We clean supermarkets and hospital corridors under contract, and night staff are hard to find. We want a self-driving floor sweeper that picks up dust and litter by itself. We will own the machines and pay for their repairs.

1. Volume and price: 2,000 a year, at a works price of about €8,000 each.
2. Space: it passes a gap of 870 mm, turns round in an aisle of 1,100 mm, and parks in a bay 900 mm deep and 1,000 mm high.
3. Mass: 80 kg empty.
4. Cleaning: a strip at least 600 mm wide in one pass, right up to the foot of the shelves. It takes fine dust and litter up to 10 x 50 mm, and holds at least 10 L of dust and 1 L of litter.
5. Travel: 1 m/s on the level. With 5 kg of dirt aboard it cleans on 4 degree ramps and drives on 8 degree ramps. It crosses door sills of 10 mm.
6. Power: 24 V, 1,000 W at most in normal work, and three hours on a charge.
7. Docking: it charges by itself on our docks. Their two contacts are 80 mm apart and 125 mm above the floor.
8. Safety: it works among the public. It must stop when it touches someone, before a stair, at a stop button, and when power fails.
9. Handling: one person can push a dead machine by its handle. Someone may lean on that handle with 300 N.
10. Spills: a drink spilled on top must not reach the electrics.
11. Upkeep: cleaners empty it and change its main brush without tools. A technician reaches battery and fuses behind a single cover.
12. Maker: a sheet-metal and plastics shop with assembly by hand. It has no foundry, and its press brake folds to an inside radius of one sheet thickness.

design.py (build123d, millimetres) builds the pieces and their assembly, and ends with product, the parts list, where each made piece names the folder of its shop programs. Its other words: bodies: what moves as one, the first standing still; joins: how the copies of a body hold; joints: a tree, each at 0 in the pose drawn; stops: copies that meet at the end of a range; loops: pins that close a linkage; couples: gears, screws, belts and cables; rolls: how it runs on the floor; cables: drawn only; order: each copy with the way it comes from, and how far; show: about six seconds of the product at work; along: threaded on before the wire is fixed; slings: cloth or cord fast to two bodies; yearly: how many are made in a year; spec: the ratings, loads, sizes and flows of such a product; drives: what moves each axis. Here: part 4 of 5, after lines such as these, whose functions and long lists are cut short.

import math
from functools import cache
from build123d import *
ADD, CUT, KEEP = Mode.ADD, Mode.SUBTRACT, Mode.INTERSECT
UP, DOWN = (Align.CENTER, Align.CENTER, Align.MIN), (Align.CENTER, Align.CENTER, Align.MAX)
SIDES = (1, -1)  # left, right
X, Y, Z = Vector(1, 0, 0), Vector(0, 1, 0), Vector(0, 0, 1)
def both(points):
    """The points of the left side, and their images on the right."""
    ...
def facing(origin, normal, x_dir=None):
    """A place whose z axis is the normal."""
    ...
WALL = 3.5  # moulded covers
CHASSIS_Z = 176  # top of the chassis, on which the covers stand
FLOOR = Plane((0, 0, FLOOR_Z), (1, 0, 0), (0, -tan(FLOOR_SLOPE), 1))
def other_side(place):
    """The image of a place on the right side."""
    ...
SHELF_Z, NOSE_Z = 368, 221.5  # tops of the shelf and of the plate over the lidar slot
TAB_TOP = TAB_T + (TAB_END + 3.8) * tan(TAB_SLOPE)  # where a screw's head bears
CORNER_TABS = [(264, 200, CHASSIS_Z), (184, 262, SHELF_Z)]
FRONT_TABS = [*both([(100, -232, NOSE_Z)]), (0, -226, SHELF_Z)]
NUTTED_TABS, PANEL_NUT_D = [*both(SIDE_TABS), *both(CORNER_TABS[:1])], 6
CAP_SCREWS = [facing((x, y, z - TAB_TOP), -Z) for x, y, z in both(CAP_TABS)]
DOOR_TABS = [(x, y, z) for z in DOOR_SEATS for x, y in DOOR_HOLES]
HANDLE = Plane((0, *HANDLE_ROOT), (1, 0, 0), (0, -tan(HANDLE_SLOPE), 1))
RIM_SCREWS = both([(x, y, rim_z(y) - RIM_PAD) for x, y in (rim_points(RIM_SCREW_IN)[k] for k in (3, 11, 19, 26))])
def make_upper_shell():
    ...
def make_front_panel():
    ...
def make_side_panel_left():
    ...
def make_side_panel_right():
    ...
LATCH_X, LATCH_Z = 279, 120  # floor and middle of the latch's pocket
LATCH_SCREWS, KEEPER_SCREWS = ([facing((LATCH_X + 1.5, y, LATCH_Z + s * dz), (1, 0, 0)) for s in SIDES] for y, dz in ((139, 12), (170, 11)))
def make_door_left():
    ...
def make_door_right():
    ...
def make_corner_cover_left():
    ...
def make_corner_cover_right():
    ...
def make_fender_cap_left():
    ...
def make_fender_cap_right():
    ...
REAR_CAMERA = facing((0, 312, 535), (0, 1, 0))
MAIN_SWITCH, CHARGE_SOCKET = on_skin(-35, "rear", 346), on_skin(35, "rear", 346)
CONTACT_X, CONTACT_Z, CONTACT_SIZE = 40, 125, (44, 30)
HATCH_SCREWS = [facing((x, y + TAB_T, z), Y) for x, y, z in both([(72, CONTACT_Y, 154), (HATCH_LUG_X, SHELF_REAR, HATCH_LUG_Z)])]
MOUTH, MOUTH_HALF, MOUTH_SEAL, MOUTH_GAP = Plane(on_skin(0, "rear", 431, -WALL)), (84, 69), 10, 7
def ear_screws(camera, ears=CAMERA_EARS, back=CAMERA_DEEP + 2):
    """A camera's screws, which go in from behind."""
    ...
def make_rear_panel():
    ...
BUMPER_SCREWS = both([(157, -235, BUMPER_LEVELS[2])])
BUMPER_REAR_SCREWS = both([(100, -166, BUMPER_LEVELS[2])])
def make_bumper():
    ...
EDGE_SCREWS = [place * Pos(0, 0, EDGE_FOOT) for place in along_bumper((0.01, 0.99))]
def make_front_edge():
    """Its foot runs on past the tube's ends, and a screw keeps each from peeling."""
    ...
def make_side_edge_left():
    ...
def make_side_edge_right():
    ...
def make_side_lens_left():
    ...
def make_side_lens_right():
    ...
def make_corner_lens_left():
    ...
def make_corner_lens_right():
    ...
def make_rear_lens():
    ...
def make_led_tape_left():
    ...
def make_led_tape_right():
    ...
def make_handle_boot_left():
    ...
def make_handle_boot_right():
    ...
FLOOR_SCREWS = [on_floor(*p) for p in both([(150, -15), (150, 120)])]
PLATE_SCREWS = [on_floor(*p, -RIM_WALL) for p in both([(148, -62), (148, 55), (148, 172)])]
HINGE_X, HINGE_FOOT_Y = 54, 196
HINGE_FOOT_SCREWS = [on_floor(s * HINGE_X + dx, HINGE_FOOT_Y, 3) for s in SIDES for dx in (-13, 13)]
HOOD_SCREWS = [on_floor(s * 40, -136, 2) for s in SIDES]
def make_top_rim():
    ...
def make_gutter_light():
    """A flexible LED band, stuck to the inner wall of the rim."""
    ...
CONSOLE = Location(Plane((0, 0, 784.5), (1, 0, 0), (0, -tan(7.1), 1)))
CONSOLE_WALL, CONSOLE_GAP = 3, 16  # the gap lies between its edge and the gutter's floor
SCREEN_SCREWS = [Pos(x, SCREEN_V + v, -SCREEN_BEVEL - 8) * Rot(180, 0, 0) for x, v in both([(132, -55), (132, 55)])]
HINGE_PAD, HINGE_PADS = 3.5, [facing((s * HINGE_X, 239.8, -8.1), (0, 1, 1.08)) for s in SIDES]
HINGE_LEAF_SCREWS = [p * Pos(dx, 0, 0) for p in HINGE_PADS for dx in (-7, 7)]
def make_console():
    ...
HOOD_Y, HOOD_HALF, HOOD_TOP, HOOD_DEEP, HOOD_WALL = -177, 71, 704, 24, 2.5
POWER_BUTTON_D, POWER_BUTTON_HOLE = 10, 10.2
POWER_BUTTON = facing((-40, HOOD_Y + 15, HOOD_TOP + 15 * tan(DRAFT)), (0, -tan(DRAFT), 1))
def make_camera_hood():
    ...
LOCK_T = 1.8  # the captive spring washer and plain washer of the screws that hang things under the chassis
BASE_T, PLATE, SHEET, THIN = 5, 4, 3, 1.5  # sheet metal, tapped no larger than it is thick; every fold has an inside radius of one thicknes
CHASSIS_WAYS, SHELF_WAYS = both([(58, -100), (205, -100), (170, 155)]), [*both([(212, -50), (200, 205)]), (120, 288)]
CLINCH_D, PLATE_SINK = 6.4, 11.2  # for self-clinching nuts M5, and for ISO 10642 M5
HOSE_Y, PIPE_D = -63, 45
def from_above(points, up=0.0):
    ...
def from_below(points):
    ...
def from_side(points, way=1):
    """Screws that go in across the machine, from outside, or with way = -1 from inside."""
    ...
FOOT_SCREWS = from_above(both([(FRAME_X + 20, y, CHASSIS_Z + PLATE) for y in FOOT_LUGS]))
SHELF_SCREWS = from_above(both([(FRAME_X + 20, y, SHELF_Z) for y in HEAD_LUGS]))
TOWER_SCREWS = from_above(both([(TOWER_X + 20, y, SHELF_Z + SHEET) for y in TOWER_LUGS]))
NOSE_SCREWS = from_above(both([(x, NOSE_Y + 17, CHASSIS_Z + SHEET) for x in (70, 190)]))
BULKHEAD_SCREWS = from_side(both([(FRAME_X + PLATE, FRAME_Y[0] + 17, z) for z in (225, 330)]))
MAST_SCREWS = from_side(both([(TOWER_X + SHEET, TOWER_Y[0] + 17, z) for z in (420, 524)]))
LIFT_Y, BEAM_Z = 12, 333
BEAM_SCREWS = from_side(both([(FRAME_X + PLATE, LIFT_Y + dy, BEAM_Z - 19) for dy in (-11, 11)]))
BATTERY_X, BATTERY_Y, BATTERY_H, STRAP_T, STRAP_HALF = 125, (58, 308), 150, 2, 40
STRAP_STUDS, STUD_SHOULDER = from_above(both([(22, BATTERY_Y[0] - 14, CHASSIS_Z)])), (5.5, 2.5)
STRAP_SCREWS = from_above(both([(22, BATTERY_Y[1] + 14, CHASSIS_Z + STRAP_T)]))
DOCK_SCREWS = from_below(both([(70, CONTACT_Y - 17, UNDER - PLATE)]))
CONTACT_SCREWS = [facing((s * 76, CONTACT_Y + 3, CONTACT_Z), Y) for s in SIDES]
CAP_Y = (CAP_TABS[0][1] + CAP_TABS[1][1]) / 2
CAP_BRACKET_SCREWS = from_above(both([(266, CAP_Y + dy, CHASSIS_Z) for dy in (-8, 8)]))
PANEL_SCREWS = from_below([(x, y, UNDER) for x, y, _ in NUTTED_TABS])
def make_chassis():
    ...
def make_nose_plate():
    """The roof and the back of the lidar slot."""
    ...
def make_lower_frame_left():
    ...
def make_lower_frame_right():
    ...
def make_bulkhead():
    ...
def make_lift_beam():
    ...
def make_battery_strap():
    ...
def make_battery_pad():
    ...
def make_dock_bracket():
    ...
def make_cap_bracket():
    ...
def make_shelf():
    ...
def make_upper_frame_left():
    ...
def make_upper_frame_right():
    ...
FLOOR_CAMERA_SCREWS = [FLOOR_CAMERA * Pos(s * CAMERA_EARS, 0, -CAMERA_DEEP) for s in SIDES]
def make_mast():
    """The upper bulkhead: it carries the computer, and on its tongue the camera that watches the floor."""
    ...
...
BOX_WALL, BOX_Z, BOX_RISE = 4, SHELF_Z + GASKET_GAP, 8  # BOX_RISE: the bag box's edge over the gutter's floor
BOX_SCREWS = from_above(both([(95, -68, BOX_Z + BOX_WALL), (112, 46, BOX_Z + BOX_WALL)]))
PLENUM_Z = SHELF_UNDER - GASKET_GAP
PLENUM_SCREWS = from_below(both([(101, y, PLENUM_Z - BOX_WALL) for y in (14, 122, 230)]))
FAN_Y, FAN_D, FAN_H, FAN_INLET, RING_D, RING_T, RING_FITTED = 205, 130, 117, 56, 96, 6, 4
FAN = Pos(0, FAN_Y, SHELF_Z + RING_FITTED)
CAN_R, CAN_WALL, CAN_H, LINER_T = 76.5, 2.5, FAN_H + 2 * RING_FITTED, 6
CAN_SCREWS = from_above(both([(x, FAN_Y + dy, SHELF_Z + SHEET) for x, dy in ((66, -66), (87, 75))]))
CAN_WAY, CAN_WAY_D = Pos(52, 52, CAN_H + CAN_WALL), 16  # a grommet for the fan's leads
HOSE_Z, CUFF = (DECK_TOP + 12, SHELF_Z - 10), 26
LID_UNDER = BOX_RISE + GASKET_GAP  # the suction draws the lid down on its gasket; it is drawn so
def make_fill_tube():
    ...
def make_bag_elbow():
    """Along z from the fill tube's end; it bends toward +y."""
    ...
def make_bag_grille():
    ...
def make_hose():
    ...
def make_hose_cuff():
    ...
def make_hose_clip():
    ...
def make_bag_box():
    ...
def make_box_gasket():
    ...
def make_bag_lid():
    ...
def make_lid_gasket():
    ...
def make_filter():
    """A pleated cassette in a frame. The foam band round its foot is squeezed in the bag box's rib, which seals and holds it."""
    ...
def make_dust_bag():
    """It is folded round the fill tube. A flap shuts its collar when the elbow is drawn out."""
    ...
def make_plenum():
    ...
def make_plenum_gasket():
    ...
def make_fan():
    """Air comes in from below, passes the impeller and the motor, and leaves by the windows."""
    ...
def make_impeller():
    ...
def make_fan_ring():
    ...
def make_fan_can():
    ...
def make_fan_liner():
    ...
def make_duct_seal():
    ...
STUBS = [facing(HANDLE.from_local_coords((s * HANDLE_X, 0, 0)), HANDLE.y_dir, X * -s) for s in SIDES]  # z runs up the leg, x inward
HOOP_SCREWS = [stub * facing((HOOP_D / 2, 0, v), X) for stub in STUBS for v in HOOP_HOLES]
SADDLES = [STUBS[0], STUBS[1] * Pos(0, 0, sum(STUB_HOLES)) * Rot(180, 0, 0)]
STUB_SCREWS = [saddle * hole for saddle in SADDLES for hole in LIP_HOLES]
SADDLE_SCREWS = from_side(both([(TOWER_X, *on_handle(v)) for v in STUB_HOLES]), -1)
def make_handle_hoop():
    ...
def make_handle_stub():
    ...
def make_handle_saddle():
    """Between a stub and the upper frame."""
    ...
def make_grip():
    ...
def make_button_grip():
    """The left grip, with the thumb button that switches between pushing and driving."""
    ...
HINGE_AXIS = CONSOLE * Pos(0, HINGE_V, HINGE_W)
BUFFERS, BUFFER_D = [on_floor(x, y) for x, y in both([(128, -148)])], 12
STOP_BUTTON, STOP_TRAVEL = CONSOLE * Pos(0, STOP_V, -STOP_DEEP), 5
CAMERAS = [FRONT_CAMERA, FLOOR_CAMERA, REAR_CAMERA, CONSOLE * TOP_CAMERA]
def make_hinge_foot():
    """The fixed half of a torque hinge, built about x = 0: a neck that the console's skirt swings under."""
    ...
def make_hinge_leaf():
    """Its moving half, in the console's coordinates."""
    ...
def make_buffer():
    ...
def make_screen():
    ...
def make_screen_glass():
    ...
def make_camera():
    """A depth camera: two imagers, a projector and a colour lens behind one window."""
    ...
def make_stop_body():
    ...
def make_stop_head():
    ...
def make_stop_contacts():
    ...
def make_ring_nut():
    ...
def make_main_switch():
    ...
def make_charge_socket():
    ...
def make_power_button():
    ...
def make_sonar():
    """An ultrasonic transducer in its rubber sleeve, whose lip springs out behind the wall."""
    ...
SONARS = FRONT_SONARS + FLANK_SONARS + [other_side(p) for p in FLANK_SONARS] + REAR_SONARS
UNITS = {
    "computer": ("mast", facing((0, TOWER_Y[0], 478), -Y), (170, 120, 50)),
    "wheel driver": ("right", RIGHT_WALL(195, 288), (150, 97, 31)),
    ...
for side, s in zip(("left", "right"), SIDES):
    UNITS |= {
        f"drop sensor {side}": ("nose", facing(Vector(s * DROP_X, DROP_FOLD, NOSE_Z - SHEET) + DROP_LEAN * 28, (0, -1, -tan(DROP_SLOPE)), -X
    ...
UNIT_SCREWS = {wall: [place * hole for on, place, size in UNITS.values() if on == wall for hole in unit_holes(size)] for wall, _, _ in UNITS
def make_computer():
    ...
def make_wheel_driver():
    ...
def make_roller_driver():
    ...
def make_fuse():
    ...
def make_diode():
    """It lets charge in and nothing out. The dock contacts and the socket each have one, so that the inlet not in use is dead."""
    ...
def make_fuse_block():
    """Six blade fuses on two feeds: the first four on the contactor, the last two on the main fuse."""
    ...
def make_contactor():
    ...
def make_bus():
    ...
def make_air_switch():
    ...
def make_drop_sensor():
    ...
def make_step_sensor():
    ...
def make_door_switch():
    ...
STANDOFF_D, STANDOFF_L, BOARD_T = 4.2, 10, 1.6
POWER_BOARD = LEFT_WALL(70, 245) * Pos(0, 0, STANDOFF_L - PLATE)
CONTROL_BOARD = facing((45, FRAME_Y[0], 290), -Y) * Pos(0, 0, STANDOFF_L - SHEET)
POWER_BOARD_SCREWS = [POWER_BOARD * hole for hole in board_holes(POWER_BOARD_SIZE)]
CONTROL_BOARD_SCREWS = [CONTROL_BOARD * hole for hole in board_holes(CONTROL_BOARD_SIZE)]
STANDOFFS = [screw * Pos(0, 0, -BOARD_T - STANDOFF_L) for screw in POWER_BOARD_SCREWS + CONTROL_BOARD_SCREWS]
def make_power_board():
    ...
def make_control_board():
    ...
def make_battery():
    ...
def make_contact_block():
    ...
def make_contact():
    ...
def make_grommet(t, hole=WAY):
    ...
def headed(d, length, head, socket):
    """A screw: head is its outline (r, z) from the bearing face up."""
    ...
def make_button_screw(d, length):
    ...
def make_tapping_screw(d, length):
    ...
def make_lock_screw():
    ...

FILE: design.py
def make_countersunk_screw(d, length):
    return headed(d, length, [(d / 2, -0.62 * d), (1.12 * d, 0)], {3: 2, 5: 3}[d])


def make_strap_stud():
    r, high = STUD_SHOULDER[0] / 2, STUD_SHOULDER[1]
    with BuildPart() as stud:
        add(headed(4, 6, [(r, 0), (r, high), (4.25, high), (4.25, high + 2.4, 0.4)], 0))
        with Locations((0, 0, high + 2.4)):
            Box(10, 1.2, 2.4, mode=CUT)
    return stud.part


def make_clinch_nut():
    with BuildPart() as nut:
        turned([(2.5, -0.9), (CLINCH_D / 2, -0.9), (CLINCH_D / 2, 0), (4.35, 0), (4.35, 2), (2.5, 2)])
    return nut.part


def make_thumb_screw():
    return headed(4, 8, [(4, 0), (4, 6), (8, 6, 0.5), (8, 9.5, 0.5)], 0)


def make_shoulder_screw():
    return headed(6, 11, [(3.98, 0), (3.98, 10), (6.5, 10), (6.5, 15.5)], 4)


def make_set_screw(d, length):
    return headed(d, length, [(d / 2, 0)], d / 2)


def hexagon_nut(d, flats, high, collar=0.0):
    with BuildPart() as nut:
        with BuildSketch():
            RegularPolygon(flats / 2, 6, major_radius=False)
        extrude(amount=high)
        Cylinder(0.46 * flats, high + collar, align=UP)
        Hole(d / 2)
    return nut.part


def make_lock_nut(d):
    return hexagon_nut(d, *{6: (10, 5.2, 1.8), 8: (13, 6.8, 2.4)}[d])


def make_button_nut():
    return hexagon_nut(POWER_BUTTON_D, 13, 2.5)


def make_panel_nut():
    """Its knurled shank bites into a tab, and the screw draws its head down onto it."""
    with BuildPart() as nut:
        turned([(2, 2.5), (3.8, 2.5), (3.8, 0), (PANEL_NUT_D / 2 + 0.04, 0), (PANEL_NUT_D / 2 + 0.04, -2.6), (PANEL_NUT_D / 2 - 0.3, -3), (2, -3)])
    return nut.part


def make_bush():
    with BuildPart() as bush:
        turned([(BUSH_BORE / 2, BUSH_LIP), (7.5, BUSH_LIP), (7.5, 0), (BUSH_D / 2, 0), (BUSH_D / 2, BUSH_LIP - BUSH_L), (BUSH_BORE / 2, BUSH_LIP - BUSH_L)])
    return bush.part


def open_ring(bore_d, outside, t, mouth):
    with BuildPart() as clip:
        Cylinder(outside / 2, t, align=UP)
        Hole(bore_d / 2)
        Box(outside, mouth, 2 * t + 1, align=(Align.MIN, Align.CENTER, Align.CENTER), mode=CUT)
    return clip.part


def make_e_clip():
    return open_ring(CLIP_GROOVE, 11, CLIP_T, 4.1)


def make_circlip():
    return open_ring(11.5, 15.7, 1, 2.5)


def make_inner_ring():
    return pipe(17.1, (17.1 - BEARING[0]) / 2, BEARING[2])


def make_outer_ring():
    return pipe(BEARING[1], (BEARING[1] - 17.2) / 2, BEARING[2])


def make_standoff():
    return pipe(STANDOFF_D, 0.6, STANDOFF_L)


def rod(d, length):
    with BuildPart() as piece:
        Cylinder(d / 2, length, align=UP)
        chamfer(piece.edges().filter_by(GeomType.CIRCLE), 0.3)
    return piece.part


def make_dowel():
    return rod(4, 8)


def make_magnet():
    return rod(MAGNET_D, 3)


# ---------------------------------------------------------------- where everything goes
HERE = Location()


def turned_about(y):
    """Left and right, for a piece that is its own image front to rear."""
    return [HERE, Pos(0, 2 * y, 0) * Rot(0, 0, 180)]


def mirrored(places):
    return [*places, *map(other_side, places)]


RIM_FIXINGS = from_below(RIM_SCREWS)
PANEL_NUTS = [STOP_BUTTON * Pos(0, 0, -CONSOLE_WALL), *(place * Pos(0, 0, -WALL - 0.15) for place in (MAIN_SWITCH, CHARGE_SOCKET))]
BUSHES = [facing((s * PIN_X, PIN_Y, z), -Z) for s in SIDES for z in ARM_Z] + from_side(both([(PIVOT_X, y, PIVOT_Z) for y in PIVOT_Y]), -1) + from_side(both([(LINK_X, y + LINK_RUN, EAR_Z) for y in PIVOT_Y]), -1)
LIFT_PINS = [facing((CLEVIS_GAP / 2 + SHEET, LIFT_Y, z), X) for z in (LIFT_PIN_Z, LIFT_TOP)]
E_CLIPS = [pin * Pos(0, 0, -grip - CLIP_T - 0.05) * Rot(0, 0, turn) for pins, grip, turn in ((DOOR_PINS, DOOR_PIN_GRIP, 90), (LIFT_PINS, LIFT_PIN_GRIP, 180)) for pin in pins]
BUTTON_NUT = POWER_BUTTON * facing((0, 0, -HOOD_WALL), -Z)
FRAME_NUTS = [screw * facing((0, 0, -t - SHEET), -Z) for screws, t in ((BULKHEAD_SCREWS, PLATE), (BEAM_SCREWS, PLATE), (MAST_SCREWS, SHEET), (PLATE_SCREWS, PLATE)) for screw in screws]
EAR_NUTS = [screw * facing((0, 0, -PLATE), -Z) for screw in EAR_SCREWS + GAUGE_SCREWS]
ROLLER = facing((0, ROLLER_Y, ROLLER_Z), X)
ACTUATOR = Pos(0, LIFT_Y, LIFT_TOP)

BUTTON_SCREWS = ((3, 6), (3, 8), (4, 8), (4, 10), (5, 10), (6, 16), (6, 20), (8, 20))
# Every set of screws: its kind, and the places of its heads. Those in tapped metal, and the pulleys' set screws, go in with a medium
# thread locker that spares plastics, which also seals the holes of bag box, plenum and fan can; the thumb screws and those of the rear panel and the battery strap go in dry.
FIXINGS = {
    "axle blocks": ("Screw M6x20", BLOCK_SCREWS),
    "axle caps": ("Screw M6x20", AXLE_SCREWS),
    "castors": ("Screw M8x20", CASTOR_BOLTS),
    "lidar": ("Screw M4x10", LIDAR_SCREWS),
    "drop sensors": ("Screw M3x6", UNIT_SCREWS["nose"]),
    "castor bridge": ("Lock screw M4x10", BRIDGE_SCREWS),
    "pivot hangers": ("Lock screw M4x10", PIVOT_SCREWS),
    "roller motor": ("Screw M4x10", MOTOR_SCREWS),
    "idler housing": ("Screw M4x8", HOUSING_SCREWS[:3]),
    "drive housing": ("Screw M4x8", HOUSING_SCREWS[3:]),
    "belt guard": ("Screw M4x8", GUARD_SCREWS),
    "idler cap": ("Thumb screw", THUMB_SCREWS),
    "deck": ("Shoulder screw", EAR_SCREWS),
    "gauge wheels": ("Shoulder screw", GAUGE_SCREWS),
    "chassis units": ("Screw M3x6", UNIT_SCREWS["chassis"]),
    "hangers": ("Lock screw M4x10", HANGER_SCREWS),
    "left gear motor": ("Screw M4x10", GEAR_SCREWS[:4]),
    "right gear motor": ("Screw M4x10", GEAR_SCREWS[4:]),
    "left setting": ("Thumb screw", SETTING_SCREWS[:2]),
    "right setting": ("Thumb screw", SETTING_SCREWS[2:]),
    "left brush": ("Screw M4x10", HUB_SCREWS[:1]),
    "right brush": ("Screw M4x10", HUB_SCREWS[1:]),
    "left door": ("Screw M4x8", from_above(DOOR_TABS, TAB_TOP)),
    "right door": ("Screw M4x8", from_above(both(DOOR_TABS)[4:], TAB_TOP)),
    "bumper": ("Countersunk screw", from_above(BUMPER_SCREWS + BUMPER_REAR_SCREWS)),
    "front edge": ("Tapping screw 2.9", EDGE_SCREWS),
    "nose plate": ("Screw M5x10", NOSE_SCREWS),
    "dock bracket": ("Screw M4x8", DOCK_SCREWS),
    "contacts": ("Screw M4x8", CONTACT_SCREWS),
    "cap brackets": ("Screw M4x10", CAP_BRACKET_SCREWS),
    "lower frames": ("Screw M5x10", FOOT_SCREWS),
    "bulkhead": ("Screw M5x10", BULKHEAD_SCREWS),
    "lift beam": ("Screw M5x10", BEAM_SCREWS),
    "strap studs": ("Strap stud", STRAP_STUDS),
    "battery strap": ("Screw M4x8", STRAP_SCREWS),
    "lower units": ("Screw M4x8", UNIT_SCREWS["left"] + UNIT_SCREWS["right"]),
    "air switch": ("Screw M3x6", UNIT_SCREWS["front"]),
    "boards": ("Screw M3x6", POWER_BOARD_SCREWS + CONTROL_BOARD_SCREWS),
    "plenum": ("Screw M4x10", PLENUM_SCREWS),
    "fan can": ("Screw M4x8", CAN_SCREWS),
    "shelf": ("Screw M4x8", SHELF_SCREWS),
    "shelf units": ("Screw M4x8", UNIT_SCREWS["shelf"]),
    "left saddle": ("Screw M6x16", SADDLE_SCREWS[:2]),
    "right saddle": ("Screw M6x16", SADDLE_SCREWS[2:]),
    "fuse block": ("Screw M3x6", UNIT_SCREWS["tower"]),
    "upper frames": ("Screw M4x8", TOWER_SCREWS),
    "mast": ("Screw M5x10", MAST_SCREWS),
    "computer": ("Screw M3x6", UNIT_SCREWS["mast"]),
    "floor camera": ("Screw M3x6", FLOOR_CAMERA_SCREWS),
    "top plate": ("Countersunk screw M5", PLATE_SCREWS),
    "fender caps": ("Screw M4x8", CAP_SCREWS),
    "corner covers": ("Screw M4x8", from_above(both(CORNER_TABS[1:]), TAB_TOP)),
    "side panels": ("Screw M4x10", PANEL_SCREWS[:4]),
    "corner feet": ("Screw M4x10", PANEL_SCREWS[4:]),
    "rear camera": ("Tapping screw 2.9", ear_screws(REAR_CAMERA)),
    "rear panel": ("Screw M4x8", HATCH_SCREWS),
    "front panel foot": ("Screw M3x8", from_above(FRONT_TABS[:2], TAB_TOP)),
    "front panel": ("Screw M4x8", from_above(FRONT_TABS[2:], TAB_TOP)),
    "left latch": ("Tapping screw 2.9", LATCH_SCREWS),
    "right latch": ("Tapping screw 2.9", mirrored(LATCH_SCREWS)[2:]),
    "keepers": ("Tapping screw 2.9", mirrored(KEEPER_SCREWS)),
    "rim": ("Tapping screw 3.5", RIM_FIXINGS),
    "gutter": ("Screw M4x8", FLOOR_SCREWS),
    "hoop": ("Screw M4x8", HOOP_SCREWS),
    "handle": ("Screw M6x16", STUB_SCREWS),
    "bag box": ("Screw M4x10", BOX_SCREWS),
    "front camera": ("Tapping screw 2.9", HOOD_CAMERA_SCREWS),
    "camera bracket": ("Screw M4x10", HOOD_SCREWS),
    "hinges": ("Screw M4x10", HINGE_FOOT_SCREWS),
    "screen": ("Tapping screw 2.9", [CONSOLE * p for p in SCREEN_SCREWS]),
    "top camera": ("Tapping screw 2.9", ear_screws(CAMERAS[3])),
    "console": ("Screw M4x8", [CONSOLE * p for p in HINGE_LEAF_SCREWS]),
}


def places_of(kind):
    return [place for name, places in FIXINGS.values() if name == kind for place in places]


if __name__ == "__main__":
    sonar, camera, tuft, bush, e_clip, standoff = make_sonar(), make_camera(), make_tuft(), make_bush(), make_e_clip(), make_standoff()
    m3x6, m3x8, m4x8, m4x10, m5x10, m6x16, m6x20, m8x20 = (make_button_screw(*size) for size in BUTTON_SCREWS)
    small_tapper, large_tapper, countersunk, thumb_screw, shoulder_screw = make_tapping_screw(2.9, 9.5), make_tapping_screw(3.5, 13), make_countersunk_screw(3, 8), make_thumb_screw(), make_shoulder_screw()
    lock_screw, panel_nut, clinch_nut, nut_m6, nut_m8 = make_lock_screw(), make_panel_nut(), make_clinch_nut(), *map(make_lock_nut, (6, 8))
    axle_block, axle_cap, stator, drum, tyre = make_axle_block(), make_axle_cap(), make_hub_stator(), make_hub_drum(), make_hub_tyre()
    castor_plate, castor_fork, castor_wheel, drop_sensor = make_castor_plate(), make_castor_fork(), make_castor_wheel(), make_drop_sensor()

    brush_bracket, gear_motor, gear_shaft, brush_hub = make_brush_bracket(), make_gear_motor(), make_gear_shaft(), make_brush_hub()
    door_arm, door_pin, dowel, latch, latch_bolt, keeper, cap_bracket = make_door_arm(), make_door_pin(), make_dowel(), make_latch(), make_latch_bolt(), make_keeper(), make_cap_bracket()
    pivot_hanger, rocker_shaft, rocker_link, lift_pin, gauge_bracket, gauge_wheel = make_pivot_hanger(), make_rocker_shaft(), make_rocker_link(), make_lift_pin(), make_gauge_bracket(), make_gauge_wheel()
    housing, inner_ring, outer_ring, circlip, plug, strip = make_bearing_housing(), make_inner_ring(), make_outer_ring(), make_circlip(), make_roller_plug(), make_bristle_strip()
    hose_cuff, hose_clip, fan_ring, stub, saddle, hinge_foot, hinge_leaf = make_hose_cuff(), make_hose_clip(), make_fan_ring(), make_handle_stub(), make_handle_saddle(), make_hinge_foot(), make_hinge_leaf()
    buffer, ring_nut, contact, chassis_grommet, shelf_grommet = make_buffer(), make_ring_nut(), make_contact(), make_grommet(BASE_T), make_grommet(PLATE)
    brake, brush_driver, spacer, magnet, diode, step_sensor, door_switch = make_hub_brake(), make_brush_driver(), make_bearing_spacer(), make_magnet(), make_diode(), make_step_sensor(), make_door_switch()
    large_countersunk, strap_stud, lift_lug, brake_lever, side_skirt = make_countersunk_screw(5, 10), make_strap_stud(), make_lift_lug(), make_brake_lever(), make_side_skirt()
    latch_sides = [HERE, Pos(0, 0, 2 * LATCH_Z) * Rot(0, 180, 0)]
    assembly = Compound(children=[
        HERE * make_chassis(),  # Chassis-1
        HERE * make_nose_plate(),  # Nose plate-1
        HERE * make_lower_frame_left(),  # Left lower frame-1
        HERE * make_lower_frame_right(),  # Right lower frame-1
        HERE * make_bulkhead(),  # Bulkhead-1
        HERE * make_lift_beam(),  # Lift beam-1
        HERE * make_shelf(),  # Shelf-1
        HERE * make_upper_frame_left(),  # Left upper frame-1
        HERE * make_upper_frame_right(),  # Right upper frame-1
        HERE * make_mast(),  # Mast-1
        HERE * make_top_plate(),  # Top plate-1
        HERE * make_dock_bracket(),  # Dock bracket-1
        HERE * make_camera_bracket(),  # Camera bracket-1
        *[place * cap_bracket for place in turned_about(CAP_Y)],  # Cap bracket
        HERE * make_upper_shell(),  # Upper shell-1
        HERE * make_front_panel(),  # Front panel-1
        HERE * make_side_panel_left(),  # Left side panel-1
        HERE * make_side_panel_right(),  # Right side panel-1
        HERE * make_corner_cover_left(),  # Left corner cover-1
        HERE * make_corner_cover_right(),  # Right corner cover-1
        HERE * make_fender_cap_left(),  # Left fender cap-1
        HERE * make_fender_cap_right(),  # Right fender cap-1
        HERE * make_rear_panel(),  # Rear panel-1
        HERE * make_bumper(),  # Bumper-1
        HERE * make_front_edge(),  # Front safety edge-1
        HERE * make_side_edge_left(),  # Left safety edge-1
        HERE * make_side_edge_right(),  # Right safety edge-1
        HERE * make_side_lens_left(),  # Left side lens-1
        HERE * make_side_lens_right(),  # Right side lens-1
        HERE * make_corner_lens_left(),  # Left corner lens-1
        HERE * make_corner_lens_right(),  # Right corner lens-1
        HERE * make_rear_lens(),  # Rear lens-1
        HERE * make_led_tape_left(),  # Left LED tape-1
        HERE * make_led_tape_right(),  # Right LED tape-1
        HERE * make_handle_boot_left(),  # Left handle boot-1
        HERE * make_handle_boot_right(),  # Right handle boot-1
        HERE * make_top_rim(),  # Top rim-1
        HERE * make_gutter_light(),  # Gutter light-1
        HERE * make_camera_hood(),  # Camera hood-1
        CONSOLE * make_console(),  # Console-1
        CONSOLE * make_screen(),  # Screen-1
        CONSOLE * make_screen_glass(),  # Screen glass-1
        STOP_BUTTON * make_stop_body(),  # Emergency stop body-1
        STOP_BUTTON * make_stop_head(),  # Emergency stop head-1
        STOP_BUTTON * make_stop_contacts(),  # Emergency stop contacts-1
        *[place * ring_nut for place in PANEL_NUTS],  # Ring nut
        *[Pos(s * HINGE_X, 0, 0) * hinge_foot for s in SIDES],  # Hinge foot
        *[CONSOLE * Pos(s * HINGE_X, 0, 0) * hinge_leaf for s in SIDES],  # Hinge leaf
        *[place * buffer for place in BUFFERS],  # Console buffer
        POWER_BUTTON * make_power_button(),  # Power button-1
        BUTTON_NUT * make_button_nut(),  # Button nut-1
        *[place * panel_nut for place in from_above(NUTTED_TABS, TAB_TOP)],  # Panel nut
        MAIN_SWITCH * make_main_switch(),  # Key switch-1
        CHARGE_SOCKET * make_charge_socket(),  # Charge socket-1
        *[place * camera for place in CAMERAS],  # Depth camera
        *[place * sonar for place in SONARS],  # Ultrasonic sensor
        Location(HANDLE) * make_handle_hoop(),  # Handle hoop-1
        Location(HANDLE) * make_button_grip(),  # Button grip-1
        Location(HANDLE) * Rot(0, 180, 0) * make_grip(),  # Plain grip-1
        *[place * stub for place in STUBS],  # Handle stub
        *[place * saddle for place in SADDLES],  # Handle saddle
        HERE * make_door_left(),  # Left door-1
        HERE * make_door_right(),  # Right door-1
        *[place * door_arm for place in DOOR_ARMS],  # Door arm
        *[place * door_pin for place in DOOR_PINS],  # Door pin
        *[place * magnet for place in mirrored([DOOR_MAGNET])],  # Door magnet
        *[UNITS["door switch " + side][1] * door_switch for side in ("left", "right")],  # Door switch
        *[place * latch for place in latch_sides],  # Latch
        *[place * latch_bolt for place in latch_sides],  # Latch bolt
        *[place * keeper for place in latch_sides],  # Keeper
        *[place * axle_block for place in turned_about(WHEEL_Y)],  # Axle block
        *[place * axle_cap for place in turned_about(WHEEL_Y)],  # Axle cap
        *[place * stator for place in WHEELS],  # Hub motor stator
        *[place * drum for place in WHEELS],  # Hub motor drum
        *[place * brake for place in WHEELS],  # Hub motor brake
        *[place * RELEASE * brake_lever for place in WHEELS],  # Brake lever
        *[place * tyre for place in WHEELS],  # Tyre
        HERE * make_castor_bridge(),  # Castor bridge-1
        *[place * castor_plate for place in CASTORS],  # Castor plate
        *[place * castor_fork for place in CASTORS],  # Castor fork
        *[place * CASTOR_AXLE * castor_wheel for place in CASTORS],  # Castor wheel
        *[place * clinch_nut for place in FRAME_NUTS],  # Clinch nut
        *[place * nut_m6 for place in EAR_NUTS],  # Lock nut M6
        *[place * nut_m8 for place in CASTOR_NUTS],  # Lock nut M8
        LIDAR * make_lidar(),  # Lidar-1
        *[UNITS["drop sensor " + side][1] * drop_sensor for side in ("left", "right")],  # Drop sensor
        *[UNITS[f"{end} sensor {side}"][1] * step_sensor for end in ("flank", "rear") for side in ("left", "right")],  # Step sensor
        HERE * make_hanger_left(),  # Left hanger-1
        HERE * make_hanger_right(),  # Right hanger-1
        *[place * brush_bracket for place in turned_about(BRUSH_Y)],  # Brush bracket
        *[place * gear_motor for place in BRUSHES],  # Brush gear motor
        *[place * gear_shaft for place in BRUSHES],  # Brush motor shaft
        *[place * DRIVER * brush_driver for place in BRUSHES],  # Brush driver
        *[place * brush_hub for place in BRUSHES],  # Brush hub
        *[brush * place * tuft for brush in BRUSHES for place in TUFT_PLACES],  # Tuft
        *[place * pivot_hanger for place in turned_about(sum(PIVOT_Y) / 2)],  # Pivot hanger
        *[facing((0, y, PIVOT_Z), X) * rocker_shaft for y in PIVOT_Y],  # Rocker shaft
        *[place * rocker_link for place in LINKS],  # Rocker link
        *[place * bush for place in BUSHES],  # Bush
        HERE * make_deck_hood(),  # Deck hood-1
        HERE * make_deck_floor(),  # Deck floor-1
        HERE * make_cheek_left(),  # Left cheek-1
        HERE * make_cheek_right(),  # Right cheek-1
        HERE * make_deck_saddle(),  # Deck saddle-1
        Pos(0, HOSE_Y, DECK_TOP) * make_spigot(),  # Spigot-1
        *[Pos(x, LIFT_Y, DECK_TOP + PLATE) * lift_lug for x in (CLEVIS_GAP / 2, -CLEVIS_GAP / 2 - SHEET)],  # Lift lug
        Pos(0, LIFT_Y, BEAM_Z - SHEET) * Rot(180, 0, 0) * make_clevis(),  # Clevis-1
        HERE * make_litter_flap(),  # Litter flap-1
        SKIRT * make_deck_skirt(),  # Deck skirt-1
        *[place * side_skirt for place in SIDE_SKIRTS],  # Side skirt
        *[Pos(x, 0, 0) * gauge_bracket for x in (0, -2 * GAUGE_X - PLATE)],  # Gauge bracket
        *[place * gauge_wheel for place in GAUGE_SCREWS],  # Gauge wheel
        *[place * dowel for place in CAP_DOWELS],  # Cap dowel
        HERE * make_idler_cap(),  # Idler cap-1
        *[place * housing for place in HOUSINGS],  # Bearing housing
        *[place * inner_ring for place in BEARINGS],  # Bearing inner ring
        *[place * outer_ring for place in BEARINGS],  # Bearing outer ring
        *[place * Pos(0, 0, BEARING[2]) * spacer for place in BEARINGS[::2]],  # Bearing spacer
        HOUSINGS[0] * make_idler_spindle(),  # Idler spindle-1
        HOUSINGS[1] * make_drive_spindle(),  # Drive spindle-1
        *[place * Pos(0, 0, CIRCLIP_Z + 0.05) * circlip for place in HOUSINGS],  # Circlip
        ROLLER * Pos(0, 0, 2 - ROLLER_L / 2) * make_roller_core(),  # Roller core-1
        *[place * Pos(0, 0, -abs(place.position.X)) * plug for place in HOUSINGS],  # Roller plug
        *[ROLLER * Pos(0, 0, 2.2 - ROLLER_L / 2) * Rot(0, 0, 360 * k / STRIPS) * strip for k in range(STRIPS)],  # Bristle strip
        DRIVE * Pos(CENTRES, 0, -PLATE) * make_roller_motor(),  # Roller motor-1
        DRIVE * Pos(CENTRES, 0, -PLATE) * make_roller_rotor(),  # Roller motor rotor-1
        PULLEYS[0] * make_roller_pulley(),  # Roller pulley-1
        PULLEYS[1] * make_motor_pulley(),  # Motor pulley-1
        SET_SCREWS[0] * make_set_screw(5, 10),  # Set screw M5-1
        SET_SCREWS[1] * make_set_screw(4, 4),  # Set screw M4-1
        DRIVE * Pos(0, 0, BELT_OUT) * make_belt(),  # Belt-1
        DRIVE * make_belt_guard(),  # Belt guard-1
        HERE * make_litter_tray(),  # Litter tray-1
        Pos(TRAY_MAGNET) * magnet,  # Tray magnet-1
        ACTUATOR * make_actuator(),  # Lift actuator-1
        ACTUATOR * make_actuator_rod(),  # Lift actuator rod-1
        *[place * lift_pin for place in LIFT_PINS],  # Lift pin
        *[place * e_clip for place in E_CLIPS],  # E-clip
        Pos(0, HOSE_Y, 0) * make_hose(),  # Suction hose-1
        *[Pos(0, HOSE_Y, z) * hose_cuff for z in (HOSE_Z[0], HOSE_Z[1] - CUFF)],  # Hose cuff
        *[Pos(0, HOSE_Y, z) * Rot(0, 0, turn) * hose_clip for z, turn in ((HOSE_Z[0] + CUFF / 2, 90), (HOSE_Z[1] - CUFF / 2, 0))],  # Hose clip
        Pos(0, HOSE_Y, FILL_TUBE[0]) * make_fill_tube(),  # Fill tube-1
        HERE * make_bag_box(),  # Bag box-1
        Pos(0, 0, SHELF_Z) * make_box_gasket(),  # Box gasket-1
        Location(FLOOR) * make_bag_lid(),  # Bag lid-1
        Location(FLOOR.offset(LID_UNDER - GASKET)) * make_lid_gasket(),  # Lid gasket-1
        Pos(0, 0, BOX_Z + BOX_WALL) * make_filter(),  # HEPA filter-1
        HERE * make_bag_grille(),  # Bag grille-1
        Pos(0, HOSE_Y, FILL_TUBE[1]) * make_bag_elbow(),  # Bag elbow-1
        HERE * make_dust_bag(),  # Dust bag-1
        HERE * make_plenum(),  # Plenum-1
        Pos(0, 0, PLENUM_Z) * make_plenum_gasket(),  # Plenum gasket-1
        FAN * make_fan(),  # Suction fan-1
        FAN * make_impeller(),  # Fan impeller-1
        *[FAN * Pos(0, 0, z) * fan_ring for z in (-RING_FITTED, FAN_H + RING_FITTED - RING_T)],  # Fan ring
        Pos(0, FAN_Y, SHELF_Z) * make_fan_can(),  # Fan can-1
        Pos(0, FAN_Y, SHELF_Z) * make_fan_liner(),  # Fan liner-1
        Pos(0, FAN_Y, SHELF_Z) * CAN_WAY * make_grommet(CAN_WALL, CAN_WAY_D),  # Can grommet-1
        Location(MOUTH.offset(-MOUTH_SEAL)) * make_duct_seal(),  # Duct seal-1
        HERE * make_battery(),  # Battery-1
        Pos(0, sum(BATTERY_Y) / 2, CHASSIS_Z + BATTERY_H - 1) * make_battery_pad(),  # Battery pad-1
        HERE * make_battery_strap(),  # Battery strap-1
        HERE * make_contact_block(),  # Dock contact block-1
        *[Pos(s * CONTACT_X, 0, 0) * contact for s in SIDES],  # Dock contact
        UNITS["computer"][1] * make_computer(),  # Computer-1
        UNITS["wheel driver"][1] * make_wheel_driver(),  # Wheel driver-1
        UNITS["roller driver"][1] * make_roller_driver(),  # Roller driver-1
        UNITS["fuse"][1] * make_fuse(),  # Main fuse-1
        UNITS["fuse block"][1] * make_fuse_block(),  # Fuse block-1
        *[UNITS[inlet + " diode"][1] * diode for inlet in ("dock", "socket")],  # Charge diode
        UNITS["contactor"][1] * make_contactor(),  # Contactor-1
        UNITS["bus"][1] * make_bus(),  # Bus block-1
        UNITS["air switch"][1] * make_air_switch(),  # Air switch-1
        POWER_BOARD * make_power_board(),  # Power board-1
        CONTROL_BOARD * make_control_board(),  # Control board-1
        *[place * standoff for place in STANDOFFS],  # Standoff
        *[Pos(x, y, CHASSIS_Z) * chassis_grommet for x, y in CHASSIS_WAYS],  # Chassis grommet
        *[Pos(x, y, SHELF_Z) * shelf_grommet for x, y in SHELF_WAYS],  # Shelf grommet
        Pos(*BRIDGE_WAY, CASTOR_H + PLATE) * make_grommet(PLATE, BRIDGE_WAY_D),  # Bridge grommet-1
        *[place * m3x6 for place in places_of("Screw M3x6")],  # Screw M3x6
        *[place * m3x8 for place in places_of("Screw M3x8")],  # Screw M3x8
        *[place * m4x8 for place in places_of("Screw M4x8")],  # Screw M4x8
        *[place * m4x10 for place in places_of("Screw M4x10")],  # Screw M4x10
        *[place * m5x10 for place in places_of("Screw M5x10")],  # Screw M5x10
        *[place * lock_screw for place in places_of("Lock screw M4x10")],  # Lock screw M4x10
        *[place * m6x20 for place in places_of("Screw M6x20")],  # Screw M6x20
        *[place * m6x16 for place in places_of("Screw M6x16")],  # Screw M6x16
        *[place * m8x20 for place in places_of("Screw M8x20")],  # Screw M8x20
        *[place * small_tapper for place in places_of("Tapping screw 2.9")],  # Tapping screw 2.9
        *[place * large_tapper for place in places_of("Tapping screw 3.5")],  # Tapping screw 3.5
        *[place * countersunk for place in places_of("Countersunk screw")],  # Countersunk screw
        *[place * large_countersunk for place in places_of("Countersunk screw M5")],  # Countersunk screw M5
        *[place * strap_stud for place in STRAP_STUDS],  # Strap stud
        *[place * thumb_screw for place in places_of("Thumb screw")],  # Thumb screw
        *[place * shoulder_screw for place in places_of("Shoulder screw")],  # Shoulder screw
    ])


# ---------------------------------------------------------------- the product
def made(material, finish, *names, **more):
    """Made pieces; the folder is the name, with its side last."""
    words = lambda name: name.lower().split()
    folder = lambda w: "_".join(w[1:] + w[:1] if w[0] in ("left", "right") else w)
    return {name: {"folder": folder(words(name)), "material": material, "finish": finish, **more} for name in names}


def bought(what, material, finish, grams, **more):
    return {"bought": what, "material": material, "finish": finish, "grams": grams, **more}


def xyz(v):
    return [round(c, 3) for c in (v.position if isinstance(v, Location) else v)]


def axis_of(place):
    return xyz(Plane(place).z_dir)


def threads(places, d, pitch, depth, start=0.0, male=False):
    return [{"male": male, "d": d, "pitch": pitch, "from": xyz(p * Pos(0, 0, -start)), "to": xyz(p * Pos(0, 0, -depth))} for p in places]


def some(name, *numbers):
    return [f"{name}-{k}" for k in numbers]


def every(name, count):
    return some(name, *range(1, count + 1))


def screws(*groups):
    """The copies in some sets of FIXINGS."""
    names, count = {}, {}
    for group, (kind, places) in FIXINGS.items():
        first, count[kind] = count.get(kind, 0), count.get(kind, 0) + len(places)
        names[group] = some(kind, *range(first + 1, count[kind] + 1))
    return [name for group in groups for name in names[group]]


def put(copies, way=None, travel=60, **more):
    """A step of the order: way is where the copies come from, or a list of moves from their place outward."""
    step = {"put": [copies] if isinstance(copies, str) else copies, **more}
    if isinstance(way, list):
        return {**step, "path": [xyz(move) for move in way]}
    return {**step, "from": xyz(way), "travel": travel} if way is not None else step


def fit(copies, places, travel=25):
    """Steps that bring copies in along their own axes."""
    ways = {}
    for copy, place in zip(copies, places):
        ways.setdefault(tuple(axis_of(place)), []).append(copy)
    return [put(names, Vector(way), travel) for way, names in ways.items()]


def drive_in(*groups, travel=22):
    return [step for group in groups for step in fit(screws(group), FIXINGS[group][1], travel)]


def aside(name, steps, way, travel=60):
    return [{"group": name, "steps": steps}, put("@" + name, way, travel)]


def joint(name, kind, on, at, axis, span=None, **more):
    return {"name": name, "type": kind, "on": on, "moves": name, "at": xyz(at), "axis": xyz(axis), **({"range": span} if span else {}), **more}


ORANGE, CHARCOAL, BLACK, RED = "#f5821f plastic", "#3a393c plastic", "#202022 plastic", "#e3262a plastic"
STEEL, POWDER, ZINC = "mild steel S235", "black paint", "zinc steel"
HUB_MOTOR = "brushless hub servo motor 6.5 inch, 24 V 150 W, 8 N m rated, 16 N m peak, 4096-line magnetic encoder, IP65, with spring-applied brake 8 N m, 24 V 0.5 A, and latching hand release with NC switch"
GEAR_MOTOR = "planetary gear motor 42 mm, 24 V 25 W, 30:1, 120 rpm, 1.5 N m, with suppression capacitors"
ROLLER_MOTOR = "brushless motor 57 mm with Hall sensors, 24 V 125 W, 3000 rpm, 0.4 N m"
LIFTER = "electric linear actuator 24 V, 300 N, 10 mm/s, stroke 40, self-locking, with end switches and potentiometer"
BLOWER = "brushless vacuum motor with fan and driver, 24 V 560 W, 24 kPa, 2 m3/min, with thermal cut-out"
CASTOR = "plate castor 75 mm, swivelling, polyurethane on nylon, for 75 kg"
E_STOP = "emergency stop button 22 mm, 40 mm head, twist release, 2 NC"
TORQUE_HINGE, SLIDE_LATCH, TOUCH_SCREEN = "torque hinge, 2.5 N m, for M4", "slide latch with sprung bolt", "touch screen 10.1 inch, 12 V 6 W"
DOCK_CONTACTS, HOSE = "dock charging contacts, 2 poles, 40 A", "stretch hose of coated fabric on a wire helix, with rubber cuffs, 45 bore"
CONSOLE_OPEN, TRAY_OUT = 80, 470
HANDS = (("left", 1, X), ("right", 2, -X))
TUFTS_OF = {k: some("Tuft", *range((k - 1) * TUFTS + 1, k * TUFTS + 1)) for k in (1, 2)}
CLINCHED = {"Bulkhead-1": some("Clinch nut", 1, 2, 3, 4), "Lift beam-1": some("Clinch nut", 5, 6, 7, 8), "Mast-1": some("Clinch nut", 9, 10, 11, 12),
            "Left upper frame-1": some("Clinch nut", 13, 14, 15), "Right upper frame-1": some("Clinch nut", 16, 17, 18)}

PIECES = {
    **made("PP", ORANGE, "Upper shell", "Front panel"),  # a glossy grade, which flows the whole way round the shell
    **made("ABS", CHARCOAL, "Left side panel", "Right side panel", "Left door", "Right door", "Left corner cover", "Right corner cover", "Left fender cap", "Right fender cap", "Rear panel", "Bumper", "Console"),
    **made("ABS", BLACK, "Top rim", "Camera hood", "Belt guard", "Brush hub", "Roller plug"),
    **made("ABS", "grey plastic", "Litter tray"),
    **made("PA6-GF30", "grey plastic", "Bag box", "Bag lid", "Plenum"),
    **made("PC-ABS V0", "grey plastic", "Fan can"),
    **made("PC", RED, "Left side lens", "Right side lens", "Left corner lens", "Right corner lens", "Rear lens"),
    **made("TPU", "black rubber", "Left handle boot", "Right handle boot"),
    **made("aluminium 6061-T6", POWDER, "Chassis", "Top plate"),  # flat, so they needn't fold
    **made("aluminium 5754-H111", POWDER, "Shelf"),  # it folds to one thickness
    **made("aluminium 6063-T6", POWDER, "Fill tube"),
    **made(STEEL, POWDER, "Nose plate", "Left lower frame", "Right lower frame", "Bulkhead", "Lift beam", "Left upper frame", "Right upper frame", "Mast", "Dock bracket", "Camera bracket",
           "Cap bracket", "Battery strap", "Left hanger", "Right hanger", "Brush bracket", "Pivot hanger", "Deck hood", "Deck floor", "Left cheek", "Right cheek", "Deck saddle", "Spigot", "Clevis", "Idler cap",
           "Handle hoop"),
    **made(STEEL, ZINC, "Axle cap", "Rocker shaft", "Rocker link"),
    **made("free-cutting steel 11SMnPb30", ZINC, "Door pin", "Lift pin", "Idler spindle", "Drive spindle"),
    **made("aluminium 6061-T6", "aluminium", "Axle block", "Handle saddle", "Bearing housing"),
    **made("aluminium 6063-T6", "aluminium", "Roller core"),
    **made("structural steel S355", POWDER, "Castor bridge"),
    **made("structural steel S355", ZINC, "Door arm"),
    **made("aluminium 6061-T6", "black paint", "Handle stub"),
    **made("rubber EPDM", "black rubber", "Deck skirt", "Side skirt", "Litter flap"),
    **made("foam", "dark grey rubber", "Box gasket", "Lid gasket", "Plenum gasket", "Battery pad", "Fan ring", "Duct seal"),
    **made("FR4", "green", "Power board", "Control board"),
    **made(STEEL, POWDER, "Lift lug", "Gauge bracket"),
    **made(STEEL, ZINC, "Bag grille"),
    **made("free-cutting steel 11SMnPb30", ZINC, "Brush driver"),
    "Front safety edge": bought("air-wave safety edge, hollow EPDM, self-adhesive, 760 long", "rubber", "black rubber", 105),
    "Left safety edge": bought("air-wave safety edge, hollow EPDM, self-adhesive, 290 long", "rubber", "black rubber", 40),
    "Right safety edge": bought("air-wave safety edge, hollow EPDM, self-adhesive, 290 long", "rubber", "black rubber", 40),
    "Left LED tape": bought("LED tape 12 V 3 W, red, self-adhesive", "silicone", "white plastic", 10),
    "Right LED tape": bought("LED tape 12 V 3 W, red, self-adhesive", "silicone", "white plastic", 10),
    "Gutter light": bought("silicone LED light band 12 V 6 W, red, self-adhesive", "silicone", RED, 40),
    "Screen": bought(TOUCH_SCREEN, "aluminium", BLACK, 620),
    "Screen glass": bought(TOUCH_SCREEN, "glass", "#aeb4d0 plastic", 130),
    "Emergency stop body": bought(E_STOP, "pa6", "yellow plastic", 14, threads=threads([HERE], 22, 1.5, 13, 0.5, True)),
    "Emergency stop head": bought(E_STOP, "pa6", RED, 14),
    "Emergency stop contacts": bought(E_STOP, "pa6", "grey plastic", 28),
    "Ring nut": bought("panel ring nut M22 x 1.5", "pa6", "grey plastic", 4, threads=threads([HERE], 22, 1.5, 6)),
    "Key switch": bought("key switch 22 mm, 24 V 10 A", "zinc", "chrome", 45, threads=threads([HERE], 22, 1.5, 13, 0.5, True)),
    "Charge socket": bought("charging socket 22 mm, 3 poles, 30 A", "zinc", BLACK, 35, threads=threads([HERE], 22, 1.5, 13, 0.5, True)),

    "Power button": bought("push button switch M10, 24 V 0.1 A", "pa6", RED, 3, threads=threads([HERE], POWER_BUTTON_D, 0.75, 7, 0.5, True)),
    "Button nut": bought("panel nut M10 x 0.75, 13 across flats", "brass", "chrome", 1.5, threads=threads([facing((0, 0, 0), -Z)], POWER_BUTTON_D, 0.75, 2.5)),
    "Panel nut": bought("flanged press-in nut M4 for plastics, knurled shank 6 x 3", "brass", "brass", 1, threads=threads([HERE], 4, 0.7, 3, -2.5)),
    "Hinge foot": bought(TORQUE_HINGE, "zinc", "black paint", 60),
    "Hinge leaf": bought(TORQUE_HINGE, "zinc", "black paint", 18, threads=threads([Pos(-HINGE_X, 0, 0) * p for p in HINGE_LEAF_SCREWS[:2]], 4, 0.7, HINGE_PAD + 5, HINGE_PAD)),
    "Console buffer": bought("rubber buffer 12 x 16, self-adhesive", "rubber", "black rubber", 2),
    "Depth camera": bought("depth camera, USB 3, 5 V 2.5 W", "aluminium", "#4a3c38 plastic", 70),
    "Ultrasonic sensor": bought("ultrasonic sensor 18 mm in a push-in rubber sleeve, 5 V", "rubber", BLACK, 14),
    "Lidar": bought("2D lidar scanner, 270 degrees, 40 Hz, Ethernet, 12 V 4 W", "aluminium", BLACK, 300, threads=threads([facing((*p, 0), -Z) for p in LIDAR_HOLES], 4, 0.7, 8)),
    "Drop sensor": bought("infrared drop sensor, 5 V, range 600 mm, open collector, conducting while it sees the floor", "abs", BLACK, 15),
    "Step sensor": bought("infrared step sensor, 5 V, range 250 mm, open collector, conducting while it sees the floor", "abs", BLACK, 10),
    "Door switch": bought("reed door switch, normally open, 24 V 0.5 A", "abs", BLACK, 6),
    "Air switch": bought("air-wave pressure switch, 3 channels, 5 V, with an NC signal for each and a common NC contact 24 V 1 A", "abs", "grey plastic", 75),
    "Button grip": bought("rubber handle grip 25 mm with thumb button switch", "rubber", "#2c2c2f rubber", 25),
    "Plain grip": bought("rubber handle grip 25 mm", "rubber", "#2c2c2f rubber", 17),
    "Latch": bought(SLIDE_LATCH, "zinc", "black paint", 22),
    "Latch bolt": bought(SLIDE_LATCH, "zinc", "black paint", 19),
    "Keeper": bought("keeper for a slide latch", "zinc", "black paint", 8),
    "Hub motor stator": bought(HUB_MOTOR, "steel", "copper", 1750),
    "Hub motor drum": bought(HUB_MOTOR, "aluminium", "aluminium", 1250),
    "Hub motor brake": bought(HUB_MOTOR, "steel", "black paint", 910),
    "Brake lever": bought(HUB_MOTOR, "steel", "black paint", 45),
    "Tyre": bought(HUB_MOTOR, "rubber", "grey rubber", 600),
    "Castor plate": bought(CASTOR, ZINC, ZINC, 153),
    "Castor fork": bought(CASTOR, ZINC, ZINC, 194),
    "Castor wheel": bought(CASTOR, "rubber", "grey", 87),
    "Gauge wheel": bought("guide wheel 40 x 10, polyurethane on nylon, plain bore 8, for 20 kg", "pa6", "grey plastic", 13),
    "Brush gear motor": bought(GEAR_MOTOR, "steel", ZINC, 480, threads=threads([facing((*p, BRUSH_FACE), -Z) for p in GEAR_HOLES], 4, 0.7, 8)),
    "Brush motor shaft": bought(GEAR_MOTOR, "steel", "steel", 12, threads=threads([facing((0, 0, SHAFT_END), -Z)], 4, 0.7, 10)),
    "Tuft": bought("tuft of 0.4 mm nylon bristles in a snap-in ferrule", "pa6", BLACK, 2, flexible=True),
    "Bristle strip": bought("strip brush, 0.3 mm nylon bristles, 20 high, on a flat backing 8 x 2 for a T-slot", "pa6", BLACK, 35),
    "Roller motor": bought(ROLLER_MOTOR, "steel", "black paint", 750, threads=threads([Pos(u, v) for u, v in MOTOR_HOLES], 4, 0.7, 8)),
    "Roller motor rotor": bought(ROLLER_MOTOR, "steel", "steel", 240),
    **{name: bought(f"timing pulley T5, {PULLEY_TEETH[k]} teeth, 10 mm belt, bore {PULLEY_BORE[k]}", "aluminium 6061", "aluminium", grams,
                    threads=threads([facing((PULLEY_HUB[k] / 2, 0, -7.5 - PULLEY_HUB_L / 2), X)], PULLEY_SCREW[k], (0.8, 0.7)[k], (PULLEY_HUB[k] - PULLEY_BORE[k]) / 2))
       for k, (name, grams) in enumerate((("Roller pulley", 79), ("Motor pulley", 11)))},
    **{f"Bearing {ring} ring": bought("sealed ball bearing 6001-2RS, 12 x 28 x 8", "steel", "steel", grams) for ring, grams in (("inner", 7), ("outer", 15))},
    "Bearing spacer": bought("spacer sleeve 12.2 x 16, ends ground", "steel", "steel", 8),
    "Belt": bought("timing belt T5, 10 wide, endless, 295 long, 59 teeth", "rubber", "black rubber", 7, flexible=True),
    "Lift actuator": bought(LIFTER, "aluminium and zinc", "aluminium", 670),
    "Lift actuator rod": bought(LIFTER, "stainless steel", "chrome", 200),
    "Suction hose": bought(HOSE, "fabric", "grey rubber", 56, flexible=True),
    "Hose cuff": bought(HOSE, "rubber", "grey rubber", 7),
    "Hose clip": bought("worm-drive hose clip 40 to 60, DIN 3017", "stainless steel", "steel", 20),
    "HEPA filter": bought("HEPA filter cassette H13, 200 x 100 x 30, with a 4.5 mm foam seal round its foot", "felt", "white", 150),
    "Dust bag": bought("nonwoven dust bag 12 L with self-closing rubber collar", "felt", "white", 60),
    "Bag elbow": bought("rubber hose elbow 90 degrees, with a push-on cuff for 45 mm tube", "rubber", "black rubber", 55),
    "Suction fan": bought(BLOWER, "steel", ZINC, 1250),
    "Fan impeller": bought(BLOWER, "steel", "aluminium", 300),
    "Fan liner": bought("acoustic foam strip, 6 thick, self-adhesive", "foam", "dark grey rubber", 8),
    "Battery": bought("LiFePO4 battery 24 V 40 Ah with BMS protection, thermistor and CAN", "steel", "#27406b paint", 11000),
    "Dock contact block": bought(DOCK_CONTACTS, "pa6", BLACK, 60),
    "Dock contact": bought(DOCK_CONTACTS, "copper", "brass", 14),
    "Computer": bought("fanless navigation computer with Wi-Fi and 4G, 24 V 25 W", "aluminium", "dark grey paint", 1300),
    "Wheel driver": bought("dual hub servo driver, 24 V, 15 A rated and 30 A peak a channel, CAN", "aluminium", "black paint", 430),
    "Roller driver": bought("brushless motor driver, 24 V 10 A, CAN", "aluminium", "black paint", 200),
    "Main fuse": bought("bolt-down fuse 60 A 32 V in its holder", "pa6", BLACK, 70),
    "Fuse block": bought("fuse block for six blade fuses on two feeds, 32 V 100 A, with fuses of 30, 30, 15, 7.5, 5 and 30 A", "pa6", BLACK, 110),
    "Charge diode": bought("ideal diode module 60 V 50 A", "aluminium", "black paint", 60),
    "Contactor": bought("DC contactor 100 A, coil 24 V 0.2 A", "pa6", "grey plastic", 320),
    "Bus block": bought("negative bus bar, 8 studs, 100 A", "pa6", BLACK, 150),
    "Chassis grommet": bought("rubber grommet for a 30 mm hole, 30 x 24, 5 mm panel", "rubber", "black rubber", 4),
    "Shelf grommet": bought("rubber grommet for a 30 mm hole, 30 x 24, 4 mm panel", "rubber", "black rubber", 4),
    "Bridge grommet": bought("rubber grommet for a 10 mm hole, 10 x 8, 4 mm panel", "rubber", "black rubber", 1),
    "Can grommet": bought("rubber grommet for a 16 mm hole, 16 x 13, 2.5 mm panel", "rubber", "black rubber", 1),
    "Bush": bought("flanged plain bush 8 x 10 x 5.5, flange 15, plastic", "filled pa6 with solid lubricant", "dark grey plastic", 0.4),
    "Circlip": bought("shaft circlip DIN 471 12 x 1, groove 11.5 x 1.1", "spring steel", "blackened steel", 0.6, flexible=True),
    "Thumb screw": bought("knurled thumb screw M4 x 8, with collar, head 16 x 9.5", "steel", ZINC, 8, threads=threads([HERE], 4, 0.7, 8, male=True)),
    "Shoulder screw": bought("shoulder screw 8 x 10, M6, ISO 7379, 12.9", "steel", "blackened steel", 11, threads=threads([HERE], 6, 1, 11, male=True)),
    "Lock screw M4x10": bought("button head socket screw M4 x 10 with captive spring and plain washers, grade 10.9", "steel", "blackened steel", 1.8, threads=threads([HERE], 4, 0.7, 10 - LOCK_T, male=True)),
    "Strap stud": bought("slotted pan head screw with shoulder, DIN 923 M4 x 2.5", "steel", ZINC, 2, threads=threads([HERE], 4, 0.7, 6, male=True)),
    "Countersunk screw": {"bought": "ISO10642 M3x8", "finish": ZINC},
    "Countersunk screw M5": {"bought": "ISO10642 M5x10", "finish": ZINC},
    **{f"Screw M{d}x{length}": {"bought": f"ISO7380 M{d}x{length}"} for d, length in BUTTON_SCREWS},
    **{f"Lock nut M{d}": {"bought": f"ISO7040 M{d}"} for d in (6, 8)},
    **{name: {"bought": size} for name, size in (
        ("Tapping screw 2.9", "TAPPING 2.9x9.5"), ("Tapping screw 3.5", "TAPPING 3.5x13"), ("Set screw M5", "ISO4026 M5x10"), ("Set screw M4", "ISO4026 M4x4"),
        ("E-clip", "DIN6799 5"), ("Cap dowel", "ISO2338 4x8"), ("Standoff", "STANDOFF M3x10"), ("Clinch nut", "CLINCH M5"), ("Tray magnet", "MAGNET 15x3"), ("Door magnet", "MAGNET 15x3"))},
}

BODIES = {
    "frame": ["Chassis-1"],
    "front rocker": ["Rocker shaft-1", *some("Rocker link", 1, 2), *some("Bush", 9, 11)],
    "rear rocker": ["Rocker shaft-2", *some("Rocker link", 3, 4), *some("Bush", 10, 12)],
    "deck": ["Deck hood-1", "Deck floor-1", "Left cheek-1", "Right cheek-1", "Deck saddle-1", "Spigot-1", *every("Lift lug", 2), "Litter flap-1", "Deck skirt-1", *every("Side skirt", 2), *every("Gauge bracket", 2), "Idler cap-1", *every("Cap dowel", 2),
             *every("Bearing housing", 2), *every("Bearing outer ring", 4), "Roller motor-1", "Belt-1", "Belt guard-1", "Hose cuff-1", "Hose clip-1", *every("Lock nut M6", 6),
             *screws("roller motor", "idler housing", "drive housing", "belt guard", "idler cap", "deck", "gauge wheels")],
    "deck float": ["Lift pin-1", "E-clip-5"],
    "roller": ["Roller core-1", *every("Roller plug", 2), *every("Bristle strip", STRIPS), "Idler spindle-1", "Drive spindle-1", *every("Bearing inner ring", 4), *every("Bearing spacer", 2), *every("Circlip", 2),
               "Roller pulley-1", "Set screw M5-1"],
    "roller motor": ["Roller motor rotor-1", "Motor pulley-1", "Set screw M4-1"],
    "tray": ["Litter tray-1", "Tray magnet-1"],
    "actuator": ["Lift actuator-1"],
    "roller lift": ["Lift actuator rod-1"],
    "fan": ["Fan impeller-1"],
    "console": ["Console-1", "Screen-1", "Screen glass-1", "Emergency stop body-1", "Emergency stop contacts-1", "Ring nut-1", "Depth camera-4", *every("Hinge leaf", 2), *screws("screen", "top camera", "console")],
    "stop button": ["Emergency stop head-1"],
}
JOINS = [
    *([a, b, "weld"] for a, b in (  # MIG: spigot and fill tube all round and airtight, the links all round, the rest stitched
        ("Deck floor-1", "Deck hood-1"), ("Left cheek-1", "Deck hood-1"), ("Right cheek-1", "Deck hood-1"), ("Left cheek-1", "Deck floor-1"), ("Right cheek-1", "Deck floor-1"), ("Deck saddle-1", "Deck hood-1"),
        ("Spigot-1", "Deck saddle-1"), ("Lift lug-1", "Deck saddle-1"), ("Lift lug-2", "Deck saddle-1"), ("Gauge bracket-1", "Deck hood-1"), ("Gauge bracket-2", "Deck hood-1"), ("Clevis-1", "Lift beam-1"), ("Fill tube-1", "Shelf-1"),
        *((f"Rocker link-{k}", f"Rocker shaft-{(k + 1) // 2}") for k in range(1, 5)))),
    *([a, b, "glue"] for a, b in (
        ("Front safety edge-1", "Bumper-1"), ("Rear lens-1", "Rear panel-1"), ("Gutter light-1", "Top rim-1"), ("Console buffer-1", "Top rim-1"), ("Console buffer-2", "Top rim-1"), ("Litter flap-1", "Deck floor-1"),
        ("Deck skirt-1", "Deck hood-1"), ("Tray magnet-1", "Litter tray-1"), ("Roller plug-1", "Roller core-1"), ("Roller plug-2", "Roller core-1"), ("Box gasket-1", "Shelf-1"), ("Plenum gasket-1", "Plenum-1"),
        ("Lid gasket-1", "Bag lid-1"), ("Fan liner-1", "Fan can-1"), ("Fan ring-1", "Shelf-1"), ("Fan ring-2", "Fan can-1"), ("Battery pad-1", "Battery strap-1"),
        ("Side skirt-1", "Idler cap-1"), ("Side skirt-2", "Right cheek-1"), ("Duct seal-1", "Rear panel-1"),
        ("Suction hose-1", "Hose cuff-1"), ("Suction hose-1", "Hose cuff-2"))),  # the hose is sold with its cuffs on
    *([a, b, "press"] for a, b in (
        *zip(every("Ultrasonic sensor", 12), ["Front panel-1"] * 4 + ["Left side panel-1"] * 2 + ["Right side panel-1"] * 2 + ["Rear panel-1"] * 4),  # a rubber lip holds each as well
        *zip(every("Bush", 12), every("Door arm", 4) + some("Pivot hanger", 1, 1, 2, 2) + some("Rocker link", 1, 3, 2, 4)),
        *zip(every("Standoff", 10), ["Left lower frame-1"] * 6 + ["Bulkhead-1"] * 4), *zip(every("Bearing outer ring", 4), some("Bearing housing", 1, 1, 2, 2)),
        *zip(every("Cap dowel", 2), ["Left cheek-1"] * 2),
        *((nut, piece) for piece, nuts in CLINCHED.items() for nut in nuts),
        *zip(every("Panel nut", 6), ["Left side panel-1"] * 2 + ["Right side panel-1"] * 2 + ["Left corner cover-1", "Right corner cover-1"]),
        ("Button grip-1", "Handle hoop-1"), ("Plain grip-1", "Handle hoop-1"), ("Dust bag-1", "Bag elbow-1"), ("Bag elbow-1", "Fill tube-1"),
        ("Hose cuff-1", "Spigot-1"), ("Hose cuff-2", "Fill tube-1"),
        ("Idler spindle-1", "Roller plug-1"), ("Drive spindle-1", "Roller plug-2"))),  # the hexagons drive by their flats, and go in and out by hand for cleaning
    ["Hose clip-1", "Hose cuff-1", "clamp"], ["Hose clip-2", "Hose cuff-2", "clamp"],
    ["Bag grille-1", "Bag box-1", "rests"],
    ["HEPA filter-1", "Bag box-1", "press"],
    ["Lid gasket-1", "Bag box-1", "rests"],  # at work the suction presses the lid on its seal
]
JOINTS = [
    joint("front rocker", "hinge", "frame", (0, PIVOT_Y[0], PIVOT_Z), X),
    joint("rear rocker", "hinge", "frame", (0, PIVOT_Y[1], PIVOT_Z), X),
    joint("deck", "hinge", "front rocker", (0, PIVOT_Y[0] + LINK_RUN, EAR_Z), X),
    joint("actuator", "hinge", "frame", ACTUATOR, X),
    joint("roller lift", "slide", "actuator", (0, LIFT_Y, LIFT_PIN_Z), Z, [-LIFT_DOWN, LIFT], after={"deck float.slide": 0}),  # off the floor, the deck hangs on the pin by its weight
    joint("deck float", "turn-slide", "deck", (0, LIFT_Y, LIFT_PIN_Z), -Z, [0, FLOAT], about=xyz(X), after={"roller lift": 0}, holds_by="load"),  # the floor pushes the deck up
    joint("roller", "hinge", "deck", ROLLER, -X),
    joint("roller motor", "hinge", "deck", DRIVE * Pos(CENTRES, 0, 0), -X),
    joint("tray", "slide", "deck", (DECK_X, sum(TRAY_Y) / 2, TRAY_Z[0]), X, [0, TRAY_OUT], comes_out=True, after={"left latch": LATCH_THROW, "left door": DOOR_OPEN}),
    joint("fan", "hinge", "frame", FAN, Z),
    joint("console", "hinge", "frame", HINGE_AXIS, -X, [0, CONSOLE_OPEN], holds_by=["Hinge leaf-1", "Hinge foot-1"]),
    joint("stop button", "slide", "console", STOP_BUTTON, -Plane(STOP_BUTTON).z_dir, [0, STOP_TRAVEL], holds_by=["Emergency stop head-1", "Emergency stop body-1"]),
]
